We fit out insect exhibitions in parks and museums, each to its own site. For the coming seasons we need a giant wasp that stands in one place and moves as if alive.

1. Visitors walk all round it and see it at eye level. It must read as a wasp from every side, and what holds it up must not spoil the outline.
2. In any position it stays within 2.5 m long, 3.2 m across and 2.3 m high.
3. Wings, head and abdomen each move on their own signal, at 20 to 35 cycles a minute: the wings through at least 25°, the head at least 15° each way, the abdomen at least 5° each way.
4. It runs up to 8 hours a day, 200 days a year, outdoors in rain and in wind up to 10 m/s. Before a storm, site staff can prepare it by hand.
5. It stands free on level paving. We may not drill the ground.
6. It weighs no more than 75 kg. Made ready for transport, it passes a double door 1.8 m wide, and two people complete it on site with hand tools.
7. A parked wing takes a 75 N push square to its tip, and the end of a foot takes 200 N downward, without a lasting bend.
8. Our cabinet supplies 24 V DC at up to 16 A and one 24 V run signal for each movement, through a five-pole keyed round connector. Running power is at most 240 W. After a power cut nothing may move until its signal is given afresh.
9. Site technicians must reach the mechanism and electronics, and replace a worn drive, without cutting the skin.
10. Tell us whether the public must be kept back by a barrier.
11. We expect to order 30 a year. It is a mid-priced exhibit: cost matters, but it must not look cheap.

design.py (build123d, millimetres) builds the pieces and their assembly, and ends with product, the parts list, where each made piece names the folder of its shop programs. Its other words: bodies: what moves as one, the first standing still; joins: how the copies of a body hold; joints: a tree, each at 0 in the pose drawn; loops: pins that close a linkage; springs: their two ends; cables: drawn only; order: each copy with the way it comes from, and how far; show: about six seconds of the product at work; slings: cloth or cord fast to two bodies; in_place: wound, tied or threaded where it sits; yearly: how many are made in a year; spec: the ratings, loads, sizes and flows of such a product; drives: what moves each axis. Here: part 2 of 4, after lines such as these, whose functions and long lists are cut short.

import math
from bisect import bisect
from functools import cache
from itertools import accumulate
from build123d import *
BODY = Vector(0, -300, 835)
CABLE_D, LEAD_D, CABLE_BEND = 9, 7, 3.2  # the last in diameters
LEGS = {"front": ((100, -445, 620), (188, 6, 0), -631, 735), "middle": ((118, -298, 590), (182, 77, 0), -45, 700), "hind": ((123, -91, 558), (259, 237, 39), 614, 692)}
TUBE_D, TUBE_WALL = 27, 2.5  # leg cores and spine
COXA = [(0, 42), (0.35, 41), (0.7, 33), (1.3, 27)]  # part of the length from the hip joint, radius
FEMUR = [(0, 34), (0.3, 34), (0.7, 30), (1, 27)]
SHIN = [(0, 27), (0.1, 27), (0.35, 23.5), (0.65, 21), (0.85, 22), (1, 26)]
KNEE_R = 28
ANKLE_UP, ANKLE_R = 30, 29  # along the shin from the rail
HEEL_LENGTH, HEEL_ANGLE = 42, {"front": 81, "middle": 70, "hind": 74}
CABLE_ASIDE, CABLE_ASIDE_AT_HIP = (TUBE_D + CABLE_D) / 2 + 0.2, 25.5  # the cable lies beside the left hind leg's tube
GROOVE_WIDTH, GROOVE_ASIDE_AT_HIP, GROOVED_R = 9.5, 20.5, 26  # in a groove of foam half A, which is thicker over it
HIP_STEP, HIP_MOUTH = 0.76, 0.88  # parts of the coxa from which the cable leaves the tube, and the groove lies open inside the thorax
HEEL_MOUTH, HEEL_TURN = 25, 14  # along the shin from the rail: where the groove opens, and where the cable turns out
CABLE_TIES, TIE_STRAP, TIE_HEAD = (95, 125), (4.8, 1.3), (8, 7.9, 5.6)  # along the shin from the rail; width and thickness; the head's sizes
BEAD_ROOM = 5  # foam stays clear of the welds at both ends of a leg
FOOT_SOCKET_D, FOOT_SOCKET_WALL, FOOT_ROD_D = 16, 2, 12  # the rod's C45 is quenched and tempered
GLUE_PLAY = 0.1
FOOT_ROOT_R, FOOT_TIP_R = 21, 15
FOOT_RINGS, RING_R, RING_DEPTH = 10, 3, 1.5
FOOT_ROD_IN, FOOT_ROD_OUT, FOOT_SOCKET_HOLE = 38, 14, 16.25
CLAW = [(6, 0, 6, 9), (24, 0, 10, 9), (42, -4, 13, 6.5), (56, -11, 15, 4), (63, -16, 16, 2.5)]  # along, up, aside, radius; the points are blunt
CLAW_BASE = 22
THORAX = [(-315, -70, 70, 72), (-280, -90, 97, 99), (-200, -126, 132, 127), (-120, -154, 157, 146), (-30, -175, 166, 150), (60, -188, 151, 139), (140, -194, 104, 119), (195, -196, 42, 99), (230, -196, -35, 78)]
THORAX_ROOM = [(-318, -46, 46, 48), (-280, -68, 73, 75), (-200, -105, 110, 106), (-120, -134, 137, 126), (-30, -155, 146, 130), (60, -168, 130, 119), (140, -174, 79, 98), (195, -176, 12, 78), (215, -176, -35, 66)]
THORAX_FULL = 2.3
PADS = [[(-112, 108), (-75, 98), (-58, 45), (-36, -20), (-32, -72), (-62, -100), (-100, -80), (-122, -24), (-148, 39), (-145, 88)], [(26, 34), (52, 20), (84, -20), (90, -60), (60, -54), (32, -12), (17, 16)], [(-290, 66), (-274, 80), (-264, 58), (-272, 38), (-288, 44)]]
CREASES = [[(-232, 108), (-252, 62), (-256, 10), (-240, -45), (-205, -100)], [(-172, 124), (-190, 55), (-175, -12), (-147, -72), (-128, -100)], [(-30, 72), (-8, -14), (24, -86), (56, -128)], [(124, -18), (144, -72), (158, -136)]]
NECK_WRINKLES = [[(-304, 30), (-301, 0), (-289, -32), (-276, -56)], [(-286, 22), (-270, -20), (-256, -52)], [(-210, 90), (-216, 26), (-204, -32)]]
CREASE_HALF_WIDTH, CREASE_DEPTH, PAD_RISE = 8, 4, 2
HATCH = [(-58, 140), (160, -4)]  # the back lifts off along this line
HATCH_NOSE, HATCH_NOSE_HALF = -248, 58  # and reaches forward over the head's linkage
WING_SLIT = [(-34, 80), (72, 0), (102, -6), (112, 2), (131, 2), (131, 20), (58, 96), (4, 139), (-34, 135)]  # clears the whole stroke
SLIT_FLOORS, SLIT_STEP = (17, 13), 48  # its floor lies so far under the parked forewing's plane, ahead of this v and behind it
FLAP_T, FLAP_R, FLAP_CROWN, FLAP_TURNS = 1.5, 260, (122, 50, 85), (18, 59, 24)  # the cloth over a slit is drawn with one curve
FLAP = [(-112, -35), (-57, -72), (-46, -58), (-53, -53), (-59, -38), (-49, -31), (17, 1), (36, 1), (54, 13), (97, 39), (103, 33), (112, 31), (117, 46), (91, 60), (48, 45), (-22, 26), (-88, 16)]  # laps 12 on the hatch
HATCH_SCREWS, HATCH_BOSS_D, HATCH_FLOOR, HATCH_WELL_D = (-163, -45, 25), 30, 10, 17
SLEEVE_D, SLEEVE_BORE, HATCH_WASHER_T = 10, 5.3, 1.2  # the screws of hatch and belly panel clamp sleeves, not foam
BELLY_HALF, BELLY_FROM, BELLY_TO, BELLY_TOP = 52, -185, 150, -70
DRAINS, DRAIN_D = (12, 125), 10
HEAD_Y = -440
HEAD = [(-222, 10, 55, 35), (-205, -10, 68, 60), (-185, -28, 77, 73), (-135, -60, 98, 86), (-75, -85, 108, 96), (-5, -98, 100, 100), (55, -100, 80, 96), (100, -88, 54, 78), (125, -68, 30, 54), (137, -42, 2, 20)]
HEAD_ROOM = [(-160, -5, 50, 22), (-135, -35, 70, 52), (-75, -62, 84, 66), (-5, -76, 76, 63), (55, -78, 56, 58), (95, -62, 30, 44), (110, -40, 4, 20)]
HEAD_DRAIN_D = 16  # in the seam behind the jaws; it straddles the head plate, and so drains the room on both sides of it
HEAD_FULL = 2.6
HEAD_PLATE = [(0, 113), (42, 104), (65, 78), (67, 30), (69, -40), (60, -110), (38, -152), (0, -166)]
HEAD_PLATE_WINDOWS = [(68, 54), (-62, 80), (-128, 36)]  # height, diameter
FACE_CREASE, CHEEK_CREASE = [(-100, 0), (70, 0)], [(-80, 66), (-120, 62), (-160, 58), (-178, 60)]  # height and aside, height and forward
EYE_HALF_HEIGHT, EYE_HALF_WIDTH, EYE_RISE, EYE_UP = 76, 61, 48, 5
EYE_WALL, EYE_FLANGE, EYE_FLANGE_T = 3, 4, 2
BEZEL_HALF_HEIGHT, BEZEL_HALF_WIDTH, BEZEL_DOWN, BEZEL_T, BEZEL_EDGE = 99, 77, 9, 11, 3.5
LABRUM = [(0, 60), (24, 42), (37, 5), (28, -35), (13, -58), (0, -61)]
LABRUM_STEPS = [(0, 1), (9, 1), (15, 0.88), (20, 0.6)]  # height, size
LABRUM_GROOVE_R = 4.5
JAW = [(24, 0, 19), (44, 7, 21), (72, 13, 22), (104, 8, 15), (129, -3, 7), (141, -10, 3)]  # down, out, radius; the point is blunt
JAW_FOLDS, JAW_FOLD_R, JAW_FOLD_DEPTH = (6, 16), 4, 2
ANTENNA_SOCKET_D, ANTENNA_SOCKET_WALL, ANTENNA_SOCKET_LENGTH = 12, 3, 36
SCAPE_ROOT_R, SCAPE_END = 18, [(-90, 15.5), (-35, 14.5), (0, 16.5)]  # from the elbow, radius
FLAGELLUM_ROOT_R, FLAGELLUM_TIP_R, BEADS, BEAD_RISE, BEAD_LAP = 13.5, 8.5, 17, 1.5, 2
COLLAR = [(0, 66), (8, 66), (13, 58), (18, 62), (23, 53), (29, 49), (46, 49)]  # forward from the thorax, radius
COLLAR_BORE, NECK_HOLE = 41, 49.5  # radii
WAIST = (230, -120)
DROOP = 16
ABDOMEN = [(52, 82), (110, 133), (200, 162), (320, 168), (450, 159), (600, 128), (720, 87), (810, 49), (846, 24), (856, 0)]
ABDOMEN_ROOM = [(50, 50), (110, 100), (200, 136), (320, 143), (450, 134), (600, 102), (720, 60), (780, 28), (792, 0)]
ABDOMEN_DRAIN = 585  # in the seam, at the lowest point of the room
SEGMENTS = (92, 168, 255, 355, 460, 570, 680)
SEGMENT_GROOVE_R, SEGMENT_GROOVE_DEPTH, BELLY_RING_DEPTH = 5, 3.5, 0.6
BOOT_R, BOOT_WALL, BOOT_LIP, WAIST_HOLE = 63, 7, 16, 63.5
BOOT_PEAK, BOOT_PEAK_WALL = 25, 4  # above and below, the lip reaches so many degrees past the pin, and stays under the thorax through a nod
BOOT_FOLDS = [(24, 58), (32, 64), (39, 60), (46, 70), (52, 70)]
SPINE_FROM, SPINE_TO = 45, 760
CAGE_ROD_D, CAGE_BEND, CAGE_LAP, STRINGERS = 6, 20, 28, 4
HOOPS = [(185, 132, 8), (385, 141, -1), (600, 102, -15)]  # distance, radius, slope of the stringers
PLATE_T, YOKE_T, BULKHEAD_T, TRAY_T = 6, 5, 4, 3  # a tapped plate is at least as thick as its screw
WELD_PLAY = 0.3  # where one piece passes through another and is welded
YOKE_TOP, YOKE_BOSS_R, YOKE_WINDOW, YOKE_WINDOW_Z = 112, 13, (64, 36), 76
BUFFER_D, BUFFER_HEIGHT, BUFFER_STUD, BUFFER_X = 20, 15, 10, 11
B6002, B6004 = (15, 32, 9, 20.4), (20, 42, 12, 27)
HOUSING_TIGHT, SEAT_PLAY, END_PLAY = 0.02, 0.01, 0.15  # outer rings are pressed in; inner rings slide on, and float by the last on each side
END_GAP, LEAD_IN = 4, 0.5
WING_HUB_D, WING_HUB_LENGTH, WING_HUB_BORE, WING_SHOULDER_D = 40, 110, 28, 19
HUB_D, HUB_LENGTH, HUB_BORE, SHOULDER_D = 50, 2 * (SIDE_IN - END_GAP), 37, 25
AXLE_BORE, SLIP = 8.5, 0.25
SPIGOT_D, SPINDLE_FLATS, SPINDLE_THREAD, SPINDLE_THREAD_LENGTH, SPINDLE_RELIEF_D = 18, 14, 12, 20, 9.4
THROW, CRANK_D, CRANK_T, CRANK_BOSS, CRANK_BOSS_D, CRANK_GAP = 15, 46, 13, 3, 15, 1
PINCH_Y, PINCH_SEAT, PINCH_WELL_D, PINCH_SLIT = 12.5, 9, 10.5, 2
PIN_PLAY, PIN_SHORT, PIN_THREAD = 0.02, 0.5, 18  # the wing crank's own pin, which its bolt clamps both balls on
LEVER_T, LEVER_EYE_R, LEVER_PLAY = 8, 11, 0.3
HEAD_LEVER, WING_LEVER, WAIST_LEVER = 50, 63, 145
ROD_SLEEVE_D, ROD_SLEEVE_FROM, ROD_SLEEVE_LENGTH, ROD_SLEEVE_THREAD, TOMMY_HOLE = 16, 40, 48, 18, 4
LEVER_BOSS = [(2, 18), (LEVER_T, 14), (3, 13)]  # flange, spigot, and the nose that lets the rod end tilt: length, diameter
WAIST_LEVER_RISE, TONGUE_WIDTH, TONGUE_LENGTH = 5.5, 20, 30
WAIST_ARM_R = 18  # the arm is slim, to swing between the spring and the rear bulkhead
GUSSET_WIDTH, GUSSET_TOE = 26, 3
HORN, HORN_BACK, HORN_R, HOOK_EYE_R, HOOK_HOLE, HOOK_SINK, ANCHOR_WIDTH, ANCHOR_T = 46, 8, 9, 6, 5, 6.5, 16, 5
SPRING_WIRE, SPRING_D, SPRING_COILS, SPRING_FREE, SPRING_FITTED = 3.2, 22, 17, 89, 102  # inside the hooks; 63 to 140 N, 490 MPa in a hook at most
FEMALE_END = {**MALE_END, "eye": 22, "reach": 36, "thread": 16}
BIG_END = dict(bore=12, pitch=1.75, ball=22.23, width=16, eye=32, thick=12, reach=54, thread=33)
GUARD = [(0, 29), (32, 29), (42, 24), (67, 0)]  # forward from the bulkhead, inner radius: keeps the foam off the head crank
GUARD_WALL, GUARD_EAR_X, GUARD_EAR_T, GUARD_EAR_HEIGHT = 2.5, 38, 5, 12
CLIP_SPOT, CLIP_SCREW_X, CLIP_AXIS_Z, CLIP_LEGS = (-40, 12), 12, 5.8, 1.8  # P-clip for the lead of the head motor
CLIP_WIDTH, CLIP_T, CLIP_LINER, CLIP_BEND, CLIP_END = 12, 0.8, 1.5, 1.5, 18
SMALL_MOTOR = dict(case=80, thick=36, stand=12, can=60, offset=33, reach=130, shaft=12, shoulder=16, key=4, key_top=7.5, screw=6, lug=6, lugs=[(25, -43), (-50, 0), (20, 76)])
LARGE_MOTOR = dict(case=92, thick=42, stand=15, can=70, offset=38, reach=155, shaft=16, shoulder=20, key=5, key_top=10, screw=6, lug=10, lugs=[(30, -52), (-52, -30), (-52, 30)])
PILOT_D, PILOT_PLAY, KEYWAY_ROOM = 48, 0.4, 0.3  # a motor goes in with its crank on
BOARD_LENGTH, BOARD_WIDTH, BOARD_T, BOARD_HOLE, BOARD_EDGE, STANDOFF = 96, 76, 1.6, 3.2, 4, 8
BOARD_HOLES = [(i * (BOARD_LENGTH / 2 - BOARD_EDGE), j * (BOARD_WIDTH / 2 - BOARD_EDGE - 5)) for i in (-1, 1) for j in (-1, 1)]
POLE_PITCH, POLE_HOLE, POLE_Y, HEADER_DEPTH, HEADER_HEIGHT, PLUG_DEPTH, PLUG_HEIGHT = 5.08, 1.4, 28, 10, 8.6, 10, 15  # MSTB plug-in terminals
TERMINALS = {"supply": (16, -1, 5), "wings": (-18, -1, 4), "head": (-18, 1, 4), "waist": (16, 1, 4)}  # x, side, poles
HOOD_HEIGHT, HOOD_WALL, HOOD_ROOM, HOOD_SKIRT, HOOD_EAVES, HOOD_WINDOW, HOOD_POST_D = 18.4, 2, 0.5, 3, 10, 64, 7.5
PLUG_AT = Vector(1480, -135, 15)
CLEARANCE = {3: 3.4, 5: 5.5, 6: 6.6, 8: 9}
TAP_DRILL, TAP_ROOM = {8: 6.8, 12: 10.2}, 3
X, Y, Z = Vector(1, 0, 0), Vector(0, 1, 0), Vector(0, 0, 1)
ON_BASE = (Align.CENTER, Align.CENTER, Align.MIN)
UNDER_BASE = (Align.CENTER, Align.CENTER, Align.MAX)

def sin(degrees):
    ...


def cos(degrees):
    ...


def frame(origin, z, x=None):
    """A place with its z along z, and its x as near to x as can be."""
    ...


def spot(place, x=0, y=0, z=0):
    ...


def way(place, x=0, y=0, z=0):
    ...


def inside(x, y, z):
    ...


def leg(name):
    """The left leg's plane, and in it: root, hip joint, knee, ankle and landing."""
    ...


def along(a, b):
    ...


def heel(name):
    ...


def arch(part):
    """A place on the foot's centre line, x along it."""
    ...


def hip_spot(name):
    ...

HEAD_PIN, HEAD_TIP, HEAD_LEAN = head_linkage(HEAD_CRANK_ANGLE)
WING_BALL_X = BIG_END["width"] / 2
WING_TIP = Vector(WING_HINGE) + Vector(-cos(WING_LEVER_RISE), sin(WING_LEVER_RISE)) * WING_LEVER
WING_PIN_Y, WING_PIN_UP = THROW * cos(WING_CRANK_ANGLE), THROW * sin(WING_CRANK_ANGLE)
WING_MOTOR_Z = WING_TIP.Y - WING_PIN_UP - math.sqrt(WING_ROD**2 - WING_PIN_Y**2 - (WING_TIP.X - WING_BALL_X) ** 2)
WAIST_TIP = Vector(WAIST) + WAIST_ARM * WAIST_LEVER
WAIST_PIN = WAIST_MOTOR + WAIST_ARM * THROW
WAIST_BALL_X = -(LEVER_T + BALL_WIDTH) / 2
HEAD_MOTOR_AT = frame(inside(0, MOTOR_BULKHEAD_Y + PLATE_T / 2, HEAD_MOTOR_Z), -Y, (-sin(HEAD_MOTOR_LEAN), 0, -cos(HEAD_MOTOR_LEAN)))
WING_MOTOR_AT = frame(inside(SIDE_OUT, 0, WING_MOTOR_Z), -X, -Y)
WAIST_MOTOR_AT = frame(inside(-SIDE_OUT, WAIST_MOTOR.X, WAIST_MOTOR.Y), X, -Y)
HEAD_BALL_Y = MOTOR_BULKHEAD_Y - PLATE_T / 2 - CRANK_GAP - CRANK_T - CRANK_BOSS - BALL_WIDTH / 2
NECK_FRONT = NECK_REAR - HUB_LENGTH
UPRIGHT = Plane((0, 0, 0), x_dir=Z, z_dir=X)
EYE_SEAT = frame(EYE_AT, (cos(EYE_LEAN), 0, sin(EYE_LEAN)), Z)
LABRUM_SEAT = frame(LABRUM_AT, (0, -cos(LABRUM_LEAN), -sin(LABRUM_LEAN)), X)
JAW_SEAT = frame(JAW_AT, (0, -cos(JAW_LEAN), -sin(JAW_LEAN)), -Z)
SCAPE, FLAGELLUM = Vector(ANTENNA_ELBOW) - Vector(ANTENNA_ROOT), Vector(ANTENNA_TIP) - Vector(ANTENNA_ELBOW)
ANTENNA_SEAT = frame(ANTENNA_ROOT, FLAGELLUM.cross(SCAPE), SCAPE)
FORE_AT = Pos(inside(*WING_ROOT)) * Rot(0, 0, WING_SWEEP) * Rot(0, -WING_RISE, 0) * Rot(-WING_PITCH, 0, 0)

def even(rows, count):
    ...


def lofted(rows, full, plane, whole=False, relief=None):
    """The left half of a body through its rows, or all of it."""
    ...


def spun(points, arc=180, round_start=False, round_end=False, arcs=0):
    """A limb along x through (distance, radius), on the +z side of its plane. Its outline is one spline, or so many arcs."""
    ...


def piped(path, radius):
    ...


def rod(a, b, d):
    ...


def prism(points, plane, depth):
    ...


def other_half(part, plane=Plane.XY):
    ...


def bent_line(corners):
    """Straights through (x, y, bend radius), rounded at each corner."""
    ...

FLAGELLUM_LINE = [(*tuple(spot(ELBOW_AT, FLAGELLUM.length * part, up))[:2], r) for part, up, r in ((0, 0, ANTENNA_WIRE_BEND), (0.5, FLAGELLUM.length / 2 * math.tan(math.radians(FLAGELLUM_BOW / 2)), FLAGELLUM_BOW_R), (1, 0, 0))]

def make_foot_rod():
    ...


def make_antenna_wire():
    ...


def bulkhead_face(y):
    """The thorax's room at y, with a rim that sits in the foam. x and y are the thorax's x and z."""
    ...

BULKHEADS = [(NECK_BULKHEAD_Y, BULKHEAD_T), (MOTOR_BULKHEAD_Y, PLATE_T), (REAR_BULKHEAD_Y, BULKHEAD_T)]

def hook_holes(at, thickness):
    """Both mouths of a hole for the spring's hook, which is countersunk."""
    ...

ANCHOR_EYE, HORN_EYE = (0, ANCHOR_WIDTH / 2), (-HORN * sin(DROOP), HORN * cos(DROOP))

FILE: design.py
def mirrored_outline(points):
    return Face(Wire(Edge.make_spline([*(Vector(x, y) for x, y in points), *(Vector(-x, y) for x, y in points[-2:0:-1])], periodic=True)))


def make_head_plate():
    with BuildPart() as plate:
        with BuildSketch():
            add(mirrored_outline(HEAD_PLATE))
            Circle((SPIGOT_D + WELD_PLAY) / 2, mode=Mode.SUBTRACT)
            for z, d in HEAD_PLATE_WINDOWS:
                with Locations((0, z)):
                    Circle(d / 2, mode=Mode.SUBTRACT)
        extrude(amount=BULKHEAD_T / 2, both=True)
    return plate.part


def arm(length, root_r, hole=8):
    """A lever's outline from its pivot to its eye, whose hole is tapped M8 or takes a boss."""
    lean = math.degrees(math.asin((root_r - LEVER_EYE_R) / length))
    flank = [(root_r * sin(lean), root_r * cos(lean)), (length + LEVER_EYE_R * sin(lean), LEVER_EYE_R * cos(lean))]
    with BuildSketch() as outline:
        Polygon(*[(x, -y) for x, y in flank], *flank[::-1], align=None)
        Circle(root_r)
        with Locations((length, 0)):
            Circle(LEVER_EYE_R)
            Circle(hole / 2, mode=Mode.SUBTRACT)
    return outline.sketch


def make_head_lever():
    with BuildSketch() as hole:
        Circle((SPIGOT_D + LEVER_PLAY) / 2)
        Rectangle(2 * SPIGOT_D, SPINDLE_FLATS + LEVER_PLAY, mode=Mode.INTERSECT)
    with BuildPart() as lever:
        with BuildSketch():
            add(arm(HEAD_LEVER, SPIGOT_D / 2 + LEVER_T))
            add(hole.sketch, mode=Mode.SUBTRACT)
        extrude(amount=LEVER_T / 2, both=True)
    return lever.part


def make_wing_lever():
    with BuildPart() as lever:
        with BuildSketch():
            add(arm(WING_LEVER, WING_HUB_D / 2 - 2, LEVER_BOSS[1][1] + WELD_PLAY))
            Circle((WING_HUB_D + WELD_PLAY) / 2, mode=Mode.SUBTRACT)
            Rectangle(WING_HUB_D * 0.75, 2 * WING_HUB_D, mode=Mode.SUBTRACT)
        extrude(amount=LEVER_T / 2, both=True)
    return lever.part


def make_waist_lever():
    """x is the abdomen's axis: the tongue goes into the spine, the arm reaches forward into the thorax, the horn takes the spring."""
    with BuildPart() as lever:
        with BuildSketch():
            add(arm(WAIST_LEVER, WAIST_ARM_R), rotation=180 + DROOP - WAIST_LEVER_RISE)
            Circle(HUB_D / 2 + LEVER_T)
            Rectangle(SPINE_FROM, TUBE_D + 6, align=(Align.MIN, Align.CENTER))
            Rectangle(SPINE_FROM + TONGUE_LENGTH, TONGUE_WIDTH, align=(Align.MIN, Align.CENTER))
            with Locations(Rot(0, 0, DROOP)):
                top = HORN + HOOK_EYE_R - HORN_R
                SlotCenterPoint((HORN_BACK, top / 2), (HORN_BACK, top), 2 * HORN_R)
                SlotCenterPoint((HORN_BACK / 2, HORN), (0, HORN), 2 * HOOK_EYE_R)
            Circle((HUB_D + WELD_PLAY) / 2, mode=Mode.SUBTRACT)
        extrude(amount=LEVER_T / 2, both=True)
        with Locations(*hook_holes(HORN_EYE, LEVER_T)):
            CounterSinkHole(HOOK_HOLE / 2, HOOK_SINK / 2, counter_sink_angle=90)
    return lever.part


def make_waist_gusset():
    """Stands across the lever, from the hub to the spine's side, against a sideways push at the tail."""
    end = SPINE_FROM + TONGUE_LENGTH
    with BuildPart() as gusset:
        with BuildSketch():
            Polygon((HUB_D / 2, LEVER_T / 2), (SPINE_FROM, LEVER_T / 2), (SPINE_FROM, TUBE_D / 2), (end, TUBE_D / 2), (end, TUBE_D / 2 + GUSSET_TOE), (HUB_D / 2, GUSSET_WIDTH), align=None)
        extrude(amount=BULKHEAD_T / 2, both=True)
    return gusset.part


# ---- Turned pieces: steps of (length, diameter) along z from 0

def stepped(steps, shift):
    """The outline of a row of steps, chamfered at each outer corner. shift: -1 on a shaft, +1 in a bore."""
    points, z = [], 0
    for k, (length, d) in enumerate(steps):
        for end, near in ((0, steps[k - 1][1] if k else None), (1, steps[k + 1][1] if k + 1 < len(steps) else None)):
            at, inward = z + end * length, 1 - 2 * end
            free = near is None or (near - d) * shift > 4 * LEAD_IN + 1
            corner = [(d / 2 + shift * LEAD_IN, at), (d / 2, at + inward * LEAD_IN)] if free else [(d / 2, at)]
            points += corner[::inward]
        z += length
    return points


def turned(outer, inner=None):
    length = sum(step[0] for step in outer)
    with BuildPart() as piece:
        with BuildSketch(Plane.XZ):
            Polygon(*stepped(outer, -1), *(stepped(inner, 1)[::-1] if inner else [(0, length), (0, 0)]), align=None)
        revolve(axis=Axis.Z)
    return piece.part


def hub_steps(d, length, bore, bearing):
    seat = (bearing[2], bearing[1] - HOUSING_TIGHT)
    return [(length, d)], [seat, (length - 2 * bearing[2], bore), seat]


def axle_steps(hub, shoulder, bearing):
    seat = (bearing[2] + END_GAP + END_PLAY, bearing[0] - SEAT_PLAY)
    return [seat, (hub + 2 * END_GAP - 2 * seat[0], shoulder), seat], [(hub + 2 * END_GAP, AXLE_BORE)]


SPINDLE_SEAT = END_PLAY + HUB_LENGTH + END_GAP  # the nut clamps the lever on its end, and leaves the bearings free
SPINDLE_NECK = NECK_FRONT - END_PLAY - HEAD_Y - BULKHEAD_T / 2
SPINDLE_RELIEF, FLATS_LENGTH = 2.65, LEVER_T - 1
TURNED = {
    "Pivot hub": hub_steps(HUB_D, HUB_LENGTH, HUB_BORE, B6004),
    "Wing hub": hub_steps(WING_HUB_D, WING_HUB_LENGTH, WING_HUB_BORE, B6002),
    "Waist axle": axle_steps(HUB_LENGTH, SHOULDER_D, B6004),
    "Wing axle": axle_steps(WING_HUB_LENGTH, WING_SHOULDER_D, B6002),
    "Neck spindle": ([(BULKHEAD_T, SPIGOT_D), (SPINDLE_NECK, SHOULDER_D), (SPINDLE_SEAT, B6004[0] - SEAT_PLAY), (FLATS_LENGTH, SPIGOT_D), (SPINDLE_RELIEF, SPINDLE_RELIEF_D), (SPINDLE_THREAD_LENGTH - SPINDLE_RELIEF, SPINDLE_THREAD)], None),
    "Lever boss": (LEVER_BOSS, None),
}
SPACERS = {  # bore, outside, length
    "Pivot end ring": (B6004[0] + SLIP, SHOULDER_D + 1, END_GAP - END_PLAY),
    "Wing end ring": (B6002[0] + SLIP, WING_SHOULDER_D + 1, END_GAP - END_PLAY),
}
FLATS_FROM = BULKHEAD_T + SPINDLE_NECK + SPINDLE_SEAT


@cache
def make_turned(name):
    return turned(*TURNED[name])


def make_spacer(name):
    return make_ring(*SPACERS[name])


def make_neck_spindle():
    with BuildPart() as spindle:
        add(make_turned("Neck spindle"))
        with Locations(*[(0, s * (SPINDLE_FLATS + SPIGOT_D) / 2, FLATS_FROM) for s in (-1, 1)]):
            Box(2 * SPIGOT_D, SPIGOT_D, FLATS_LENGTH, align=ON_BASE, mode=Mode.SUBTRACT)
    return spindle.part


def make_lever_boss():
    """Countersunk at the flange only, so that the rod end's ball bears on the nose with its whole face."""
    with BuildPart() as boss:
        add(make_turned("Lever boss"))
        with Locations(frame((0, 0, 0), -Z)):
            CounterSinkHole(8 / 2, 8 / 2 + LEAD_IN, counter_sink_angle=90)  # M8
    return boss.part


def make_balance_spring():
    return make_ring(SPRING_D - 2 * SPRING_WIRE, SPRING_D, SPRING_FITTED)


TOMMY_Z = ROD_SLEEVE_THREAD + 2 * TOMMY_HOLE + 1
CRANK_PIN = (2 * BIG_END["width"] - PIN_SHORT, BIG_END["bore"] - PIN_PLAY)


def crank(motor, pin, thread):
    """In one piece with its boss and pin, toward -y. The pinch screw draws the slit shut on the shaft; the keyway lies a quarter turn from it."""
    steps = [(CRANK_BOSS, CRANK_BOSS_D), *pin]
    top = CRANK_T + sum(length for length, _ in steps)
    with BuildPart() as disc:
        Cylinder(CRANK_D / 2, CRANK_T, align=ON_BASE)
        with BuildSketch(Plane.XZ.offset(THROW).shift_origin((0, -THROW, CRANK_T))):
            Polygon((0, 0), (CRANK_BOSS_D / 2, 0), *stepped(steps, -1)[2:], (0, top - CRANK_T), align=None)
        revolve(axis=Axis((0, -THROW, 0), Z))
        Cylinder(motor["shaft"] / 2, top, align=ON_BASE, mode=Mode.SUBTRACT)
        chamfer(disc.edges().group_by(Axis.Z)[0], LEAD_IN)
        Box(motor["key_top"] + KEYWAY_ROOM, motor["key"], CRANK_T, align=(Align.MIN, Align.CENTER, Align.MIN), mode=Mode.SUBTRACT)
        Box(PINCH_SLIT, CRANK_D, CRANK_T, align=(Align.CENTER, Align.MIN, Align.MIN), mode=Mode.SUBTRACT)
        with Locations(frame((-CRANK_D / 2, PINCH_Y, CRANK_T / 2), -X)):
            CounterBoreHole(CLEARANCE[6] / 2, PINCH_WELL_D / 2, CRANK_D / 2 - PINCH_SEAT, CRANK_D / 2)
            Hole(6 / 2)  # M6
        with Locations((0, -THROW, top)):
            Hole(8 / 2, thread)  # M8
            Hole(TAP_DRILL[8] / 2, thread + TAP_ROOM)
    return disc.part


def make_wing_crank():
    return crank(LARGE_MOTOR, [CRANK_PIN], PIN_THREAD)


def make_small_crank():
    return crank(SMALL_MOTOR, [], CRANK_T + CRANK_BOSS)


def make_wing_rod_sleeve():
    """M12 below and M8 above, with a hole for the bar that holds it against the jam nut."""
    with BuildPart() as sleeve:
        Cylinder(ROD_SLEEVE_D / 2, ROD_SLEEVE_LENGTH, align=ON_BASE)
        Hole(8 / 2)
        with Locations(frame((0, 0, 0), -Z)):
            Hole(12 / 2, ROD_SLEEVE_THREAD)
            Hole(TAP_DRILL[12] / 2, ROD_SLEEVE_THREAD + TAP_ROOM)
        with Locations(frame((0, 0, TOMMY_Z), X)):
            Hole(TOMMY_HOLE / 2)
    return sleeve.part



def scaled(profile, length):
    return [(part * length, r) for part, r in profile]


def half_limb(name, profile, start, end, least=0):
    """From one point of the leg's plane to another, with the ball of the knee. least: its height over that plane."""
    with BuildPart() as limb:
        for s, r in even(scaled(profile, (end - start).length), 9):
            with BuildSketch(Plane(along(start, end) * Plane.YZ.offset(s).location)):
                if least:
                    Ellipse(r, max(r, least))
                    split(bisect_by=Plane.XZ, keep=Keep.BOTTOM)
                else:
                    Circle(r, arc_size=180, align=None)
        loft()
        with Locations(leg(name)[3]):
            Sphere(KNEE_R, arc_size1=0, align=None)
    return limb.part


def coxa(name, arc):
    _, root, hip, *_ = leg(name)
    with BuildPart() as limb:
        with Locations(along(hip, root)):
            add(spun(scaled(COXA, root.length), arc, round_start=True))
    return limb.part


def knee_mitre(name):
    _, _, _, knee, _, landing = leg(name)
    return Plane(knee, z_dir=knee.normalized() + (landing - knee).normalized())


@cache
def thigh_outside(name):
    _, root, hip, knee, *_ = leg(name)
    with BuildPart() as thigh:
        add(half_limb(name, FEMUR, hip, knee))
        split(bisect_by=knee_mitre(name), keep=Keep.BOTTOM)
        add(coxa(name, 180).split(Plane(root - Y * BEAD_ROOM, z_dir=Y), Keep.BOTTOM))
    return thigh.part


def groove(corners, aside):
    """Open toward the leg's plane, so that the foam goes on over the cable."""
    path = bent_line([(p.X, p.Y, CABLE_BEND * CABLE_D) for p in corners])
    with BuildPart() as channel:
        with BuildSketch(Plane(path @ 0, x_dir=Z, z_dir=path % 0)):
            SlotCenterPoint((0, 0), (aside, 0), GROOVE_WIDTH)
        sweep(path=path)
    return channel.part


def cable_groove(name):
    _, root, hip, knee, ankle, landing = leg(name)
    return groove([2 * landing - ankle, knee, hip, root], CABLE_ASIDE)


def thigh_voids(name, grooved=False):
    _, root, hip, knee, *_ = leg(name)
    mitre = Plane(hip, z_dir=knee.normalized() - root.normalized())
    bores = [rod(root * 1.3, -root * 0.3, TUBE_D).split(mitre, Keep.BOTTOM), rod(-knee * 0.3, knee * 1.3, TUBE_D).split(mitre, Keep.TOP)]
    return [*bores, cable_groove(name), groove([root * 0.1, root * 1.2], GROOVE_ASIDE_AT_HIP), groove([root * HIP_MOUTH, root * 1.2], 2 * ANKLE_R)] if grooved else bores


@cache
def shin_outside(name, grooved=False):
    _, _, _, knee, ankle, landing = leg(name)
    with BuildPart() as shin:
        add(half_limb(name, SHIN, knee, ankle, GROOVED_R * grooved))
        with Locations(heel(name)):
            add(spun([(-ANKLE_R + ANKLE_R * (1 - cos(a)), ANKLE_R * sin(a)) for a in (20, 45, 70, 90)] + [(HEEL_LENGTH / 2, (ANKLE_R + FOOT_ROOT_R) / 2), (HEEL_LENGTH, FOOT_ROOT_R)]))
        split(bisect_by=knee_mitre(name), keep=Keep.TOP)
        split(bisect_by=Plane(landing + Y * BEAD_ROOM, z_dir=Y), keep=Keep.TOP)
    return shin.part


def shin_voids(name, grooved=False):
    _, _, _, knee, ankle, landing = leg(name)
    down = (landing - knee).normalized()
    bores = [rod(knee - down * 40, landing + down * 40, TUBE_D), rod(ankle, spot(heel(name), HEEL_LENGTH + 1), FOOT_SOCKET_D)]
    return [*bores, cable_groove(name), groove([landing - down * HEEL_MOUTH, landing + down * 40], 2 * ANKLE_R)] if grooved else bores


def hollowed(outside, voids):
    with BuildPart() as cover:
        add(outside)
        for void in voids:
            add(void, mode=Mode.SUBTRACT)
    return cover.part


@cache
def make_thigh_half(name, grooved=False):
    return hollowed(thigh_outside(name), thigh_voids(name, grooved))


@cache
def make_shin_half(name, grooved=False):
    return hollowed(shin_outside(name, grooved), shin_voids(name, grooved))


@cache
def foot_outside():
    stations = [(Pos(0, 0), FOOT_ROOT_R), *((arch(k / 6), FOOT_ROOT_R - (FOOT_ROOT_R - FOOT_TIP_R) * (k / 6) ** 1.4) for k in range(7))]
    with BuildPart() as foot:
        for place, r in stations:
            with BuildSketch(Plane(place * Plane.YZ.location)):
                Circle(r)
        loft()
        for k in range(FOOT_RINGS):
            part = k / FOOT_RINGS
            with Locations(arch(part) * Plane.YZ.location * Rot(0, 0, 200)):
                Torus(FOOT_ROOT_R - (FOOT_ROOT_R - FOOT_TIP_R) * part**1.4 + RING_R - RING_DEPTH, RING_R, mode=Mode.SUBTRACT)
    return foot.part


@cache
def make_foot():
    return hollowed(foot_outside(), [make_foot_rod()])


@cache
def antenna_outside():
    line = bent_line(FLAGELLUM_LINE)
    half = (line.length - FLAGELLUM_TIP_R) / BEADS / 2
    with BuildPart() as antenna:
        for k in range(BEADS):
            at, r = (2 * k + 1) * half / line.length, FLAGELLUM_ROOT_R + (FLAGELLUM_TIP_R - FLAGELLUM_ROOT_R) * k / (BEADS - 1)
            with Locations(frame(line @ at, Z, line % at) * Rot(70 + 9 * k, 0, 0)):
                add(spun([(-half - BEAD_LAP, r - BEAD_LAP / 2), (0, r + BEAD_RISE), (half + BEAD_LAP, r - BEAD_LAP / 2)], 360, round_end=k == BEADS - 1))
        add(spun([(ANTENNA_SOCKET_LENGTH, SCAPE_ROOT_R), *((SCAPE.length + s, r) for s, r in SCAPE_END)], 360, round_end=True, arcs=3).rotate(Axis.X, 200))
    return antenna.part


@cache
def make_antenna():
    return hollowed(antenna_outside(), [make_antenna_wire()])


@cache
def traced(points, closed):
    curve = Edge.make_spline([Vector(p) for p in points], periodic=closed)
    return [tuple(p)[:2] for p in curve.positions([k / 120 for k in range(121)])]


def crease(line, point, closed=False):
    """1 on the line, fading to 0 beside it."""
    return math.exp(-((min(math.dist(point, p) for p in traced(tuple(line), closed)) / CREASE_HALF_WIDTH) ** 2))


def thorax_relief(y, z, _):
    """Two raised plates and a shoulder on each flank, and the creases round and between them."""
    lift = -CREASE_DEPTH * sum(crease(line, (y, z)) for line in CREASES + NECK_WRINKLES)
    for pad in PADS:
        points, edge = traced(tuple(pad), True), crease(pad, (y, z), True)
        within = sum((a[1] > z) != (b[1] > z) and y < a[0] + (b[0] - a[0]) * (z - a[1]) / (b[1] - a[1]) for a, b in zip(points, points[1:])) % 2
        lift += PAD_RISE * within * (1 - edge) - CREASE_DEPTH * edge
    return lift


@cache
def thorax_outside():
    return lofted(THORAX, THORAX_FULL, Plane.YZ, relief=thorax_relief)


def leg_holes():
    return [Pos(-BODY) * leg(name)[0] * coxa(name, 360) for name in LEGS]


def hatch_nose():
    return prism([(HATCH_NOSE, HATCH[1][1]), (0, HATCH[1][1]), (0, 250), (HATCH_NOSE, 250)], Plane.YZ, HATCH_NOSE_HALF)


def hatch_zone(floor=HATCH):
    (y0, z0), (y1, z1) = floor
    return prism([(y0, z0), (y1, z1), (y1, 250), (y0, 250)], Plane.YZ, 200) + hatch_nose()


def belly_zone():
    return prism([(BELLY_FROM, -250), (BELLY_TO, -250), (BELLY_TO, BELLY_TOP), (BELLY_FROM, BELLY_TOP)], Plane.YZ, BELLY_HALF)


@cache
def wing_slit():
    """On the left. Its floor rises outward, close under the wings."""
    with BuildPart() as slit:
        with BuildSketch(Plane.YZ):
            Polygon(*WING_SLIT, align=None)
        extrude(amount=200)
        for floor, side in zip(SLIT_FLOORS, (Align.MAX, Align.MIN)):
            with Locations(Pos(-BODY) * FORE_AT * Pos(0, SLIT_STEP, -floor)):
                Box(600, 300, 300, align=(Align.CENTER, side, Align.MAX), mode=Mode.SUBTRACT)
    return slit.part


@cache
def thorax_room():
    return lofted(THORAX_ROOM, THORAX_FULL, Plane.YZ, whole=True)


def bulkhead_seats():
    return [Solid.extrude(Plane.XZ.offset(-y - t / 2) * bulkhead_face(y), -Y * t) for y, t in BULKHEADS]


def thorax_voids():
    return [thorax_room(), hatch_zone(), wing_slit(), belly_zone(), rod((0, WAIST[0] - 26, WAIST[1]), (0, WAIST[0] + 5, WAIST[1]), 2 * WAIST_HOLE), *bulkhead_seats(), *leg_holes()]


@cache
def make_left_thorax_cover():
    return hollowed(thorax_outside(), thorax_voids())


@cache
def make_left_wing_boot():
    """Coated stretch cloth that closes the slit. It is glued on the hatch, fastened to the wings' roots, and folds as they rise."""
    # The hook-and-loop tape at its hem is not drawn
    with BuildPart() as boot:
        with BuildSketch():
            Polygon(*FLAP, align=None)
        extrude(amount=FLAP_R / 4, both=True)
        with Locations(frame((0, 0, -FLAP_R), Y)):
            Cylinder(FLAP_R, FLAP_R, mode=Mode.INTERSECT)
        thicken(boot.faces().filter_by(GeomType.CYLINDER)[0], FLAP_T, mode=Mode.REPLACE)
    return boot.part


def make_right_wing_boot():
    return other_half(make_left_wing_boot())


def make_right_thorax_cover():
    return other_half(make_left_thorax_cover(), Plane.YZ)


HATCH_SEAT = YOKE_TOP + PLATE_T
BELLY_SEATS = [(hip_spot(name).Y, hip_spot(name).Z) for name in LEGS]

@cache
def hatch_outside():
    with BuildPart() as hatch:
        add(lofted(THORAX, THORAX_FULL, Plane.YZ, whole=True))
        add(hatch_zone([(y, HATCH[1][1]) for y, _ in HATCH]), mode=Mode.INTERSECT)
        with Locations(*[(0, y, HATCH_SEAT + HATCH_FLOOR) for y in HATCH_SCREWS]):
            Cone(HATCH_WELL_D / 2, HATCH_WELL_D / 2 + 1, 50, align=ON_BASE, mode=Mode.SUBTRACT)
    return hatch.part


def hatch_voids():
    with BuildPart() as room:
        add(thorax_room())
        add(prism(WING_SLIT, Plane.YZ, 200))
        with Locations(*[(0, y, HATCH_SEAT) for y in HATCH_SCREWS]):
            Cone(HATCH_BOSS_D / 2, HATCH_BOSS_D / 2 + 2, 50, align=ON_BASE, mode=Mode.SUBTRACT)
    flanks = prism([*HATCH, (HATCH[0][0], HATCH[1][1])], Plane.YZ, 200) - hatch_nose()
    return [room.part, flanks, bulkhead_seats()[1], *(rod((0, y, HATCH_SEAT - 1), (0, y, HATCH_SEAT + HATCH_FLOOR + 1), SLEEVE_D + 2 * GLUE_PLAY) for y in HATCH_SCREWS)]


def make_back_hatch():
    return hollowed(hatch_outside(), hatch_voids())


@cache
def belly_outside():
    with BuildPart() as belly:
        add(lofted(THORAX, THORAX_FULL, Plane.YZ, whole=True))
        add(belly_zone(), mode=Mode.INTERSECT)
        with Locations(*[frame((0, y, z - HATCH_FLOOR), -Z) for y, z in BELLY_SEATS]):
            Cone(HATCH_WELL_D / 2, HATCH_WELL_D / 2 + 1, 50, align=ON_BASE, mode=Mode.SUBTRACT)
    return belly.part


def belly_voids():
    with BuildPart() as room:
        add(thorax_room())
        with Locations(*[frame((0, y, z), -Z) for y, z in BELLY_SEATS]):
            Cone(HATCH_BOSS_D / 2, HATCH_BOSS_D / 2 + 2, 50, align=ON_BASE, mode=Mode.SUBTRACT)
    holes, sleeves = leg_holes(), [rod((0, y, z + 1), (0, y, z - HATCH_FLOOR - 1), SLEEVE_D + 2 * GLUE_PLAY) for y, z in BELLY_SEATS]
    return [room.part, bulkhead_seats()[1], *sleeves, *holes, *(h.mirror(Plane.YZ) for h in holes), *(rod((0, y, -220), (0, y, -140), DRAIN_D) for y in DRAINS)]


def make_belly_panel():
    return hollowed(belly_outside(), belly_voids())


def bezel_outline():
    with BuildSketch() as outline:
        with Locations((-BEZEL_DOWN, 0)):
            Ellipse(BEZEL_HALF_HEIGHT, BEZEL_HALF_WIDTH)
    return outline.sketch.face()


def head_relief(z, front, x):
    """The crease down the face, and one on each cheek."""
    return -CREASE_DEPTH * (crease(FACE_CREASE, (z, x)) * (front > 0) + crease(CHEEK_CREASE, (z, front)))


def open_seat(place, d, toward, length=80):
    """Room for a round root along the place's x, open to one side so that it leaves the mould."""
    with BuildPart() as seat:
        with BuildSketch(Plane(frame(place.position, way(place, x=1), toward))):
            SlotCenterPoint((40, 0), (0, 0), d)
        extrude(amount=length)
    return seat.part


@cache
def head_outside():
    with BuildPart() as head:
        add(lofted(HEAD, HEAD_FULL, UPRIGHT, relief=head_relief))
        extrude(EYE_SEAT * bezel_outline(), amount=-EYE_RISE)
        extrude(EYE_SEAT * bezel_outline(), amount=EYE_RISE, mode=Mode.SUBTRACT)
        add(open_seat(JAW_SEAT, 2 * JAW[0][2], X), mode=Mode.SUBTRACT)
        add(open_seat(ANTENNA_SEAT * Pos(ANTENNA_SOCKET_LENGTH, 0), 2 * SCAPE_ROOT_R, X), mode=Mode.SUBTRACT)
    return head.part


def head_voids():
    return [
        lofted(HEAD_ROOM, HEAD_FULL, UPRIGHT, whole=True),
        rod((0, 40, 0), (0, 120, 0), 2 * NECK_HOLE),
        rod(Z * HEAD_ROOM[1][0], Z * (HEAD[0][0] - 1), HEAD_DRAIN_D),
        Solid.extrude(Plane.XZ.offset(-BULKHEAD_T / 2) * mirrored_outline(HEAD_PLATE), -Y * BULKHEAD_T),
        Solid.extrude(LABRUM_SEAT * mirrored_outline(LABRUM), way(LABRUM_SEAT, z=40)),
        open_seat(ANTENNA_SEAT * Pos(-1, 0), ANTENNA_SOCKET_D, -X, ANTENNA_SOCKET_LENGTH + 1),
    ]


@cache
def make_left_head_cover():
    return hollowed(head_outside(), head_voids())


def make_right_head_cover():
    return other_half(make_left_head_cover(), Plane.YZ)


def on_abdomen(s, angle, lift):
    """A point so far off the abdomen's left side; the angle counts from its back."""
    profile = Edge.make_spline([Vector(p) for p in ABDOMEN])
    t = min((k / 400 for k in range(401)), key=lambda t: abs((profile @ t).X - s))
    p = profile @ t + Z.cross(profile % t) * lift + (profile % t) * ((s - (profile @ t).X) / (profile % t).X)
    return Vector(p.X, p.Y * cos(angle), p.Y * sin(angle))


@cache
def abdomen_outside():
    """Each plate's groove runs down the side and curls forward under it; a faint ring goes on round the belly."""
    sunk = SEGMENT_GROOVE_R - SEGMENT_GROOVE_DEPTH
    with BuildPart() as abdomen:
        add(spun(ABDOMEN))
        for before, s in zip((ABDOMEN[0][0] + 8, *SEGMENTS), SEGMENTS):
            radius, width = on_abdomen(s, 0, 0).Y, s - before
            turn = 90 - math.degrees(24 / radius)
            down = [(s, turn * k / 6, sunk) for k in range(-1, 7)]
            curl = [(s - min(7, width / 5), (turn + 3 * 90) / 4, sunk), (s - width * 0.42, 93, sunk), (s - width * 0.7, 92, sunk), (s - width * 0.88, 89, SEGMENT_GROOVE_R + 1)]
            add(piped(Edge.make_spline([on_abdomen(*p) for p in down + curl]), SEGMENT_GROOVE_R), mode=Mode.SUBTRACT)
            ring = [(s, 100, SEGMENT_GROOVE_R + 1), *((s, angle, SEGMENT_GROOVE_R - BELLY_RING_DEPTH) for angle in range(110, 200, 10))]
            add(piped(Edge.make_spline([on_abdomen(*p) for p in ring]), SEGMENT_GROOVE_R), mode=Mode.SUBTRACT)
    return abdomen.part


def abdomen_voids():
    drain = rod((ABDOMEN_DRAIN, 0, 0), (ABDOMEN_DRAIN, -max(r for _, r in ABDOMEN), 0), DRAIN_D)
    return [spun(ABDOMEN_ROOM, 360).rotate(Axis.X, -90), *(frame((s, 0, 0), X, -Z) * Solid.make_torus(r, CAGE_ROD_D / 2) for s, r, _ in HOOPS), drain]


@cache
def make_left_abdomen_cover():
    return hollowed(abdomen_outside(), abdomen_voids())


def make_right_abdomen_cover():
    return other_half(make_left_abdomen_cover())


def collar_outside():
    with BuildPart() as collar:
        with BuildSketch():
            with BuildLine():
                add(Edge.make_spline([Vector(p) for p in COLLAR[1:-1]], [X, X], parameters=[p[0] for p in COLLAR[1:-1]], scale=False))
                Polyline(COLLAR[-2], COLLAR[-1], (COLLAR[-1][0], 0), (0, 0), *COLLAR[:2])
            make_face()
        revolve(axis=Axis.X, revolution_arc=180)
    return collar.part


def collar_voids():
    return [rod((-1, 0, 0), (COLLAR[-1][0] + 1, 0, 0), 2 * COLLAR_BORE)]


def make_neck_collar_half():
    return hollowed(collar_outside(), collar_voids())


def on_ball(s, r):
    return s, math.sqrt(r**2 - s**2)


BOOT_REACH = BOOT_R * sin(BOOT_PEAK)


def boot_outside():
    """A ball that turns in the thorax, and folds back to the abdomen. Its lip is cut back at the sides, where the fork passes."""
    lip, end = on_ball(-BOOT_REACH, BOOT_R), on_ball(BOOT_LIP, BOOT_R)
    with BuildPart() as boot:
        with BuildSketch():
            with BuildLine():
                RadiusArc(lip, end, BOOT_R)
                Spline(end, *BOOT_FOLDS)
                Polyline(BOOT_FOLDS[-1], (BOOT_FOLDS[-1][0], 0), (lip[0], 0), lip)
            make_face()
        revolve(axis=Axis.X, revolution_arc=180)
        with BuildSketch():
            edge = [(-s, s * cos(BOOT_PEAK) / sin(BOOT_PEAK)) for s in (BOOT_LIP, 2 * BOOT_REACH)]
            Polygon(*edge, *[(s, -up) for s, up in edge[::-1]], align=None)
        extrude(amount=BOOT_R, mode=Mode.SUBTRACT)
    return boot.part


def boot_voids():
    r = BOOT_R - BOOT_WALL
    return [spun([on_ball(-BOOT_REACH - 1, BOOT_R - BOOT_PEAK_WALL), on_ball(-BOOT_LIP - 1, r + 1), (0, r), (BOOT_LIP, r - 3), (35, ABDOMEN_ROOM[0][1]), (BOOT_FOLDS[-1][0] + 1, ABDOMEN_ROOM[0][1])], 360).rotate(Axis.X, -90)]


def make_waist_boot_half():
    return hollowed(boot_outside(), boot_voids())


# ---- Printed pieces

GUARD_SCREWS = [(s * GUARD_EAR_X, GUARD_EAR_HEIGHT / 2) for s in (1, -1)]


def make_board_hood():
    """Roofs the board and its plugs. It stands on the board's two front screws, and with a ledge on its rear edge."""
    length, width = BOARD_LENGTH + 2 * HOOD_ROOM, BOARD_WIDTH + 2 * HOOD_ROOM
    with BuildPart() as hood:
        with BuildSketch(Plane.XY.offset(HOOD_HEIGHT)):
            RectangleRounded(length + 2 * HOOD_WALL, width + 2 * HOOD_WALL, HOOD_WALL)
            RectangleRounded(HOOD_WINDOW + 4 * HOOD_WALL, width + 2 * HOOD_WALL + 2 * HOOD_EAVES, HOOD_WALL)
        extrude(amount=-HOOD_WALL)
        with BuildSketch(Plane.XY.offset(-HOOD_SKIRT)):
            RectangleRounded(length + 2 * HOOD_WALL, width + 2 * HOOD_WALL, HOOD_WALL)
            Rectangle(length, width, mode=Mode.SUBTRACT)
            Rectangle(HOOD_WINDOW, 2 * width, mode=Mode.SUBTRACT)
        extrude(amount=HOOD_SKIRT + HOOD_HEIGHT)
        with Locations((length / 2, 0)):
            Box(HOOD_WALL, BOARD_WIDTH / 2, HOOD_HEIGHT, align=(Align.MAX, Align.CENTER, Align.MIN))
        with Locations(*BOARD_HOLES[:2]):
            Cylinder(HOOD_POST_D / 2, HOOD_HEIGHT, align=ON_BASE)
            Hole(CLEARANCE[3] / 2)
    return hood.part


def make_crank_guard():
    """Half a pointed cup about the motor's shaft, open downward for the rod."""
    with BuildPart() as guard:
        with BuildSketch():
            Rectangle(2 * GUARD_EAR_X + GUARD_EAR_HEIGHT, GUARD_EAR_HEIGHT, align=(Align.CENTER, Align.MIN))
            Circle(GUARD[0][1] + GUARD_WALL / 2, mode=Mode.SUBTRACT)
            with Locations(*GUARD_SCREWS):
                Circle(CLEARANCE[5] / 2, mode=Mode.SUBTRACT)
        extrude(amount=GUARD_EAR_T)
        with BuildSketch(Plane.XZ):
            Polygon(*[(r, z) for z, r in GUARD], (0, GUARD[-1][0] + GUARD_WALL), *[(r + GUARD_WALL, z) for z, r in GUARD[-2::-1]], align=None)
        revolve(axis=Axis.Z, revolution_arc=180)
    return guard.part


@cache
def make_eye():
    def dome(wall):
        rise = EYE_RISE - wall
        return Solid.make_loft([Pos(0, 0, rise * sin(a)) * Wire.make_ellipse((EYE_HALF_HEIGHT - wall) * cos(a), (EYE_HALF_WIDTH - wall) * cos(a)) for a in (0, 12, 24, 36, 48, 60, 70, 78, 84, 88)])

    with BuildPart() as eye:
        with BuildSketch():
            Ellipse(EYE_HALF_HEIGHT + EYE_FLANGE, EYE_HALF_WIDTH + EYE_FLANGE)
        extrude(amount=EYE_FLANGE_T)
        add(dome(0))
        add(dome(EYE_WALL), mode=Mode.SUBTRACT)
    return eye.part


@cache
def make_eye_bezel():
    """The raised rim that holds the eye down by its flange."""
    with BuildPart() as bezel:
        extrude(bezel_outline(), amount=BEZEL_T)
        with BuildSketch():
            with Locations((EYE_UP, 0)):
                Ellipse(EYE_HALF_HEIGHT + 0.3, EYE_HALF_WIDTH + 0.3)
        extrude(amount=BEZEL_T, mode=Mode.SUBTRACT)
        fillet(bezel.edges().group_by(Axis.Z)[-1], BEZEL_EDGE)
        with BuildSketch():
            with Locations((EYE_UP, 0)):
                Ellipse(EYE_HALF_HEIGHT + EYE_FLANGE + 0.3, EYE_HALF_WIDTH + EYE_FLANGE + 0.3)
        extrude(amount=EYE_FLANGE_T, mode=Mode.SUBTRACT)
    return bezel.part


def make_labrum():
    with BuildPart() as labrum:
        extrude(mirrored_outline(LABRUM), amount=LABRUM_STEPS[1][0], dir=Z)
        loft([Pos(0, 0, z) * mirrored_outline([(x * size, y * (1 + size) / 2) for x, y in LABRUM]) for z, size in LABRUM_STEPS[1:]])
        top = LABRUM_STEPS[-1][0]
        add(rod((0, LABRUM[0][1] + 5, top - 4), (0, -36, top + 1), 2 * LABRUM_GROOVE_R), mode=Mode.SUBTRACT)
    return labrum.part


@cache
def make_mandible():
    with BuildPart() as jaw:
        for x, y, r in JAW:
            with BuildSketch(Plane.YZ.offset(x)):
                with Locations((y, 0)):
                    Circle(r)
        loft()
        add(rod((0, 0, 0), (JAW[0][0], 0, 0), 2 * JAW[0][2]))
        with Locations(*[frame((x, 0, 0), X) for x in JAW_FOLDS]):
            Torus(JAW[0][2] + JAW_FOLD_R - JAW_FOLD_DEPTH, JAW_FOLD_R, mode=Mode.SUBTRACT)
    return jaw.part


@cache
def make_claw():
    with BuildPart() as claw:
        for side in (-1, 1):
            for x, y, z, r in CLAW:
                with BuildSketch(Plane.YZ.offset(x)):
                    with Locations((y, side * z)):
                        Ellipse(r * 1.1, r * 0.62)
            loft()
        with Locations(frame((0, 0, 0), X)):
            Cone(FOOT_TIP_R, FOOT_TIP_R - 5, CLAW_BASE, align=ON_BASE)
            Cylinder((FOOT_ROD_D + 3 * GLUE_PLAY) / 2, FOOT_ROD_OUT + 1, align=ON_BASE, mode=Mode.SUBTRACT)
    return claw.part


def make_junction_board():
    with BuildPart() as board:
        with BuildSketch():
            Rectangle(BOARD_LENGTH, BOARD_WIDTH)
            with Locations(*BOARD_HOLES):
                Circle(BOARD_HOLE / 2, mode=Mode.SUBTRACT)
            for x, side, poles in TERMINALS.values():
                with Locations((x, side * POLE_Y)), GridLocations(POLE_PITCH, 0, poles, 1):
                    Circle(POLE_HOLE / 2, mode=Mode.SUBTRACT)
        extrude(amount=BOARD_T)
    return board.part


# ---- Bought parts

def motor_lead(m):
    """Where the lead leaves the motor's plug."""
    return Vector(-m["case"] * 0.36 - 4, m["offset"], -m["stand"] - m["thick"] / 2)


def make_motor_case(m):
    middle, r = -m["stand"] - m["thick"] / 2, m["case"] / 2
    with BuildPart() as case:
        with Locations((0, 0, -m["stand"])):
            Cylinder(r, m["thick"], align=UNDER_BASE)
        fillet(case.edges().filter_by(GeomType.CIRCLE), 5)
        Cylinder(PILOT_D / 2 + 5, m["stand"], align=UNDER_BASE)
        Cylinder(PILOT_D / 2, PLATE_T, align=ON_BASE)
        with BuildSketch():
            for x, y in m["lugs"]:
                SlotCenterPoint((x / 2, y / 2), (x, y), 2.6 * m["screw"])
            with Locations(*m["lugs"]):
                Circle(CLEARANCE[m["screw"]] / 2, mode=Mode.SUBTRACT)
        extrude(amount=-m["lug"])
        with Locations(frame((-0.72 * r, m["offset"], middle), X)):
            Cylinder(0.4 * r, 1.72 * r, align=ON_BASE)
            Box(14, 10, 4, align=UNDER_BASE)
        with Locations(frame((r, m["offset"], middle), X)):
            Cylinder(m["can"] / 2 - 1, m["reach"] - r, align=ON_BASE)
            Cylinder(m["can"] / 2, 6, align=ON_BASE)
        fillet(case.edges().group_by(Axis.X)[-1], 9)
        with Locations((0, 0, PLATE_T)):
            Hole(m["shoulder"] / 2 + 0.05, PLATE_T + m["stand"] + 10)
    return case.part


def make_motor_shaft(m):
    """The crank stops on its shoulder."""
    start = PLATE_T + CRANK_GAP
    with BuildPart() as shaft:
        with Locations((0, 0, start)):
            Cylinder(m["shoulder"] / 2 - 0.01, start + m["stand"] + 9.9, align=UNDER_BASE)
            Cylinder(m["shaft"] / 2 - 0.01, CRANK_T, align=ON_BASE)
        chamfer(shaft.edges().group_by(Axis.Z)[-1], LEAD_IN)
        with Locations((0, 0, start + 1)):
            Box(m["key_top"], m["key"] - 0.02, CRANK_T - 2, align=(Align.MIN, Align.CENTER, Align.MIN))  # DIN 6885 key
    return shaft.part


def rod_end_body(end, shank):
    """The ball's bore runs along y, the shank points down."""
    with BuildPart() as body:
        Cylinder(end["eye"] / 2, end["thick"], rotation=(90, 0, 0))
        fillet(body.edges().filter_by(GeomType.CIRCLE), end["thick"] * 0.15)
        add(shank)
        with Locations(*[frame(Y * s * end["thick"] / 2, Y) for s in (1, -1)]):
            Cylinder(end["ball"] * 0.35 + end["eye"] * 0.15, end["thick"] * 0.1, mode=Mode.SUBTRACT)
        Sphere(end["ball"] / 2 + 0.03, mode=Mode.SUBTRACT)
    return body.part


@cache
def make_female_rod_end():
    reach = FEMALE_END["reach"]
    with BuildPart() as shank:
        with BuildSketch(Plane.XY.offset(-reach)):
            RegularPolygon(14 / 2, 6, major_radius=False)
        extrude(amount=5)
        with Locations((0, 0, -reach)):
            Cylinder(12.5 / 2, reach - (FEMALE_END["ball"] + FEMALE_END["eye"]) / 4, align=ON_BASE)
            Cylinder(8 / 2, FEMALE_END["thread"], align=ON_BASE, mode=Mode.SUBTRACT)
    return rod_end_body(FEMALE_END, shank.part)


def make_male_rod_end(end):
    neck, r, pitch, reach = -(end["ball"] + end["eye"]) / 4, end["bore"] / 2, end["pitch"], end["reach"]
    with BuildPart() as shank:
        with BuildSketch(Plane.XZ):
            Polygon((0, neck), (0, -reach), (r - 0.7 * pitch, -reach), (r, pitch - reach), (r, end["thread"] - reach), (1.12 * r, -end["eye"] / 2 - pitch), (1.16 * r, neck), align=None)
        revolve(axis=Axis.Z)
    return rod_end_body(end, shank.part)


def make_rod_end_ball(end):
    with BuildPart() as ball:
        Sphere(end["ball"] / 2)
        Box(end["ball"], end["width"], end["ball"], mode=Mode.INTERSECT)
        Cylinder(end["bore"] / 2, end["width"], rotation=(90, 0, 0), mode=Mode.SUBTRACT)
    return ball.part


def make_catch_buffer():
    with BuildPart() as buffer:
        Cylinder(BUFFER_D / 2, BUFFER_HEIGHT, align=ON_BASE)
        fillet(buffer.edges().group_by(Axis.Z)[-1], 2)
        Cylinder(6 / 2, BUFFER_STUD, align=UNDER_BASE)
    return buffer.part


def make_clip_band():
    """The lead runs along y; the screw goes through both legs."""
    r, bend = LEAD_D / 2 + CLIP_LINER + CLIP_T / 2, CLIP_BEND + CLIP_T / 2
    upper = CLIP_LEGS - CLIP_T / 2
    fall = math.degrees(math.asin((CLIP_AXIS_Z - upper - bend) / (r + bend)))
    with BuildPart() as band:
        with BuildLine(Plane.XZ) as path:
            Line((CLIP_END, CLIP_T / 2), (0, CLIP_T / 2))
            CenterArc((0, CLIP_AXIS_Z), r, -90, -270 - fall)
            CenterArc(((r + bend) * cos(fall), upper + bend), bend, 180 - fall, 90 + fall)
            Line(((r + bend) * cos(fall), upper), (CLIP_END, upper))
        with BuildSketch(Plane((CLIP_END, 0, CLIP_T / 2), x_dir=Y, z_dir=-X)):
            Rectangle(CLIP_WIDTH, CLIP_T)
        sweep(path=path.line)
        with Locations((CLIP_SCREW_X, 0)):
            Cylinder(5.3 / 2, 10, mode=Mode.SUBTRACT)
        fillet(band.edges().filter_by(Axis.Z).group_by(Axis.X)[-1], 0.4 * CLIP_WIDTH)
    return band.part


def make_clip_liner():
    with BuildPart() as liner:
        with BuildSketch(Plane.YZ) as channel:
            with Locations((0, CLIP_LINER / 2)):
                Rectangle(CLIP_WIDTH + 2.4, 2 * CLIP_T + CLIP_LINER)
            with Locations((0, CLIP_T / 2)):
                Rectangle(CLIP_WIDTH + 0.1, CLIP_T + 0.1, mode=Mode.SUBTRACT)
            with Locations((0, -0.5)):
                Rectangle(CLIP_WIDTH - 4, 1.2, mode=Mode.SUBTRACT)
        extrude(amount=4.36)
        revolve(channel.sketch, axis=Axis((0, 0, CLIP_AXIS_Z), Y), revolution_arc=278)
        split(bisect_by=Plane.XY)
    return liner.part


def make_header(poles):
    """Its pins stand along x, its mouth faces +y."""
    with BuildPart() as header:
        with Locations((0, HEADER_DEPTH, 0)):
            Box(poles * POLE_PITCH + 2, HEADER_DEPTH + 2, HEADER_HEIGHT, align=(Align.CENTER, Align.MAX, Align.MIN))
        with Locations((0, HEADER_DEPTH, HEADER_HEIGHT / 2)):
            Box(poles * POLE_PITCH, 2 * (HEADER_DEPTH - 2), HEADER_HEIGHT - 2, mode=Mode.SUBTRACT)
        with GridLocations(POLE_PITCH, 0, poles, 1):
            Cylinder(POLE_HOLE / 2 - 0.1, 3.5, align=UNDER_BASE)
    return header.part


def make_terminal_plug(poles):
    with BuildPart() as plug:
        with Locations((0, HEADER_DEPTH, HEADER_HEIGHT / 2)):
            Box(poles * POLE_PITCH - 0.1, HEADER_DEPTH - 2.2, HEADER_HEIGHT - 2.1, align=(Align.CENTER, Align.MAX, Align.CENTER))
        with Locations((0, HEADER_DEPTH, 0)):
            Box(poles * POLE_PITCH, PLUG_DEPTH, PLUG_HEIGHT, align=(Align.CENTER, Align.MIN, Align.MIN))
        with Locations((0, HEADER_DEPTH + PLUG_DEPTH / 2, PLUG_HEIGHT)), GridLocations(POLE_PITCH, 0, poles, 1):
            Hole(2, 3)
    return plug.part


def make_ring(bore, outside, height):
    with BuildPart() as ring:
        Cylinder(outside / 2, height, align=ON_BASE)
        Hole(bore / 2)
    return ring.part


def make_screw(d, length, head, height, key):
    with BuildPart() as screw:
        Cylinder(d / 2, length, align=UNDER_BASE)
        chamfer(screw.edges().group_by(Axis.Z)[0], d / 10)
        if height:
            Cylinder(head / 2, height, align=ON_BASE)
            chamfer(screw.edges().group_by(Axis.Z)[-1], min(d / 10, height / 3))
        with BuildSketch(Plane.XY.offset(height)):
            RegularPolygon(key / 2, 6, major_radius=False)
        extrude(amount=-0.55 * (height or d), mode=Mode.SUBTRACT)
    return screw.part


def make_cap_screw(d, length):
    return make_screw(d, length, {5: 8.5, 6: 10, 8: 13}[d], d, {5: 4, 6: 5, 8: 6}[d])


def make_nut(d, flats, height, collar=0):
    with BuildPart() as nut:
        with BuildSketch():
            RegularPolygon(flats / 2, 6, major_radius=False)
        extrude(amount=height)
        if collar:
            Cylinder(flats * 0.46, collar, align=ON_BASE)
        Hole(d / 2)
    return nut.part


def make_flange_bolt():
    with BuildPart() as bolt:
        with BuildSketch():
            RegularPolygon(13 / 2, 6, major_radius=False)
        extrude(amount=8.1)
        Cylinder(18 / 2, 1.2, align=ON_BASE)
        with Locations((0, 0, 1.2)):
            Cone(18 / 2, 13 / 2, 1.1, align=ON_BASE)
        Cylinder(8 / 2, 16, align=UNDER_BASE)
        chamfer(bolt.edges().group_by(Axis.Z)[0], 0.9)
    return bolt.part


def make_standoff():
    with BuildPart() as standoff:
        Cylinder(3.25, STANDOFF, align=ON_BASE)
        chamfer(standoff.edges().filter_by(GeomType.CIRCLE), 0.44)
        with BuildSketch():
            RegularPolygon(5.5 / 2, 6, major_radius=False, rotation=30)
        extrude(amount=STANDOFF, mode=Mode.INTERSECT)
        with Locations((0, 0, STANDOFF)):
            Hole(3 / 2, 6)
        Cylinder(1.175, 0.75, align=UNDER_BASE)
        with Locations((0, 0, -0.75)):
            Cylinder(3 / 2, 5.25, align=UNDER_BASE)
        chamfer(standoff.edges().group_by(Axis.Z)[0], 0.3)
    return standoff.part


def make_cable_tie():
    """Drawn round a leg tube along z, and the cable beside it on +x."""
    width, thickness = TIE_STRAP
    with BuildSketch() as bundle:
        Circle(TUBE_D / 2)
        with Locations((CABLE_ASIDE, 0)):
            Circle(CABLE_D / 2)
        lean = math.degrees(math.asin((TUBE_D - CABLE_D) / 2 / CABLE_ASIDE))
        flank = [(x + d / 2 * sin(lean), d / 2 * cos(lean)) for x, d in ((0, TUBE_D), (CABLE_ASIDE, CABLE_D))]
        Polygon(*[(x, -y) for x, y in flank], *flank[::-1], align=None)
    with BuildPart() as tie:
        with BuildSketch():
            offset(bundle.sketch, thickness)
            add(bundle.sketch, mode=Mode.SUBTRACT)
        extrude(amount=width / 2, both=True)
        with Locations(frame((0, TUBE_D / 2, 0), Y, X)):
            Box(*TIE_HEAD, align=ON_BASE)
    return tie.part


def make_plug():
    with BuildPart() as plug:
        Cone(7, 11, 24, align=ON_BASE)
        with Locations((0, 0, 24)):
            Cylinder(12, 28, align=ON_BASE)
        with Locations((0, 0, 44)):
            Cylinder(PLUG_AT.Z, 16, align=ON_BASE)
        with Locations((0, 0, 60)):
            Hole(10, 8)
    return plug.part


# ---- Where the linkages stand

def shaft_place(motor_at, pin):
    """With the crank's pin toward -y."""
    return frame(motor_at.position, way(motor_at, z=1), motor_at.position - pin) * Rot(0, 0, -90)


def eye_place(ball, other, pin):
    """A rod end on its ball, its shank toward the other ball."""
    return frame(ball, ball - other, Vector(pin).cross(ball - other))


HEAD_BALLS = [inside(p.X, HEAD_BALL_Y, p.Y) for p in (HEAD_PIN, HEAD_TIP)]
WAIST_BALLS = [inside(WAIST_BALL_X, p.X, p.Y) for p in (WAIST_PIN, WAIST_TIP)]
WING_BALLS = [[inside(s * WING_BALL_X, WING_PIN_Y, WING_MOTOR_Z + WING_PIN_UP), inside(s * WING_TIP.X, 0, WING_TIP.Y)] for s in (1, -1)]
SHAFTS = [shaft_place(HEAD_MOTOR_AT, HEAD_BALLS[0]), shaft_place(WAIST_MOTOR_AT, WAIST_BALLS[0]), shaft_place(WING_MOTOR_AT, WING_BALLS[0][0])]
CRANKS = [shaft * Pos(0, 0, PLATE_T + CRANK_GAP) for shaft in SHAFTS]
SHORT_RODS = [(HEAD_BALLS, Y), (WAIST_BALLS, X)]
FEMALE_EYES = [eye_place(a, b, pin) for (a, b), pin in SHORT_RODS]
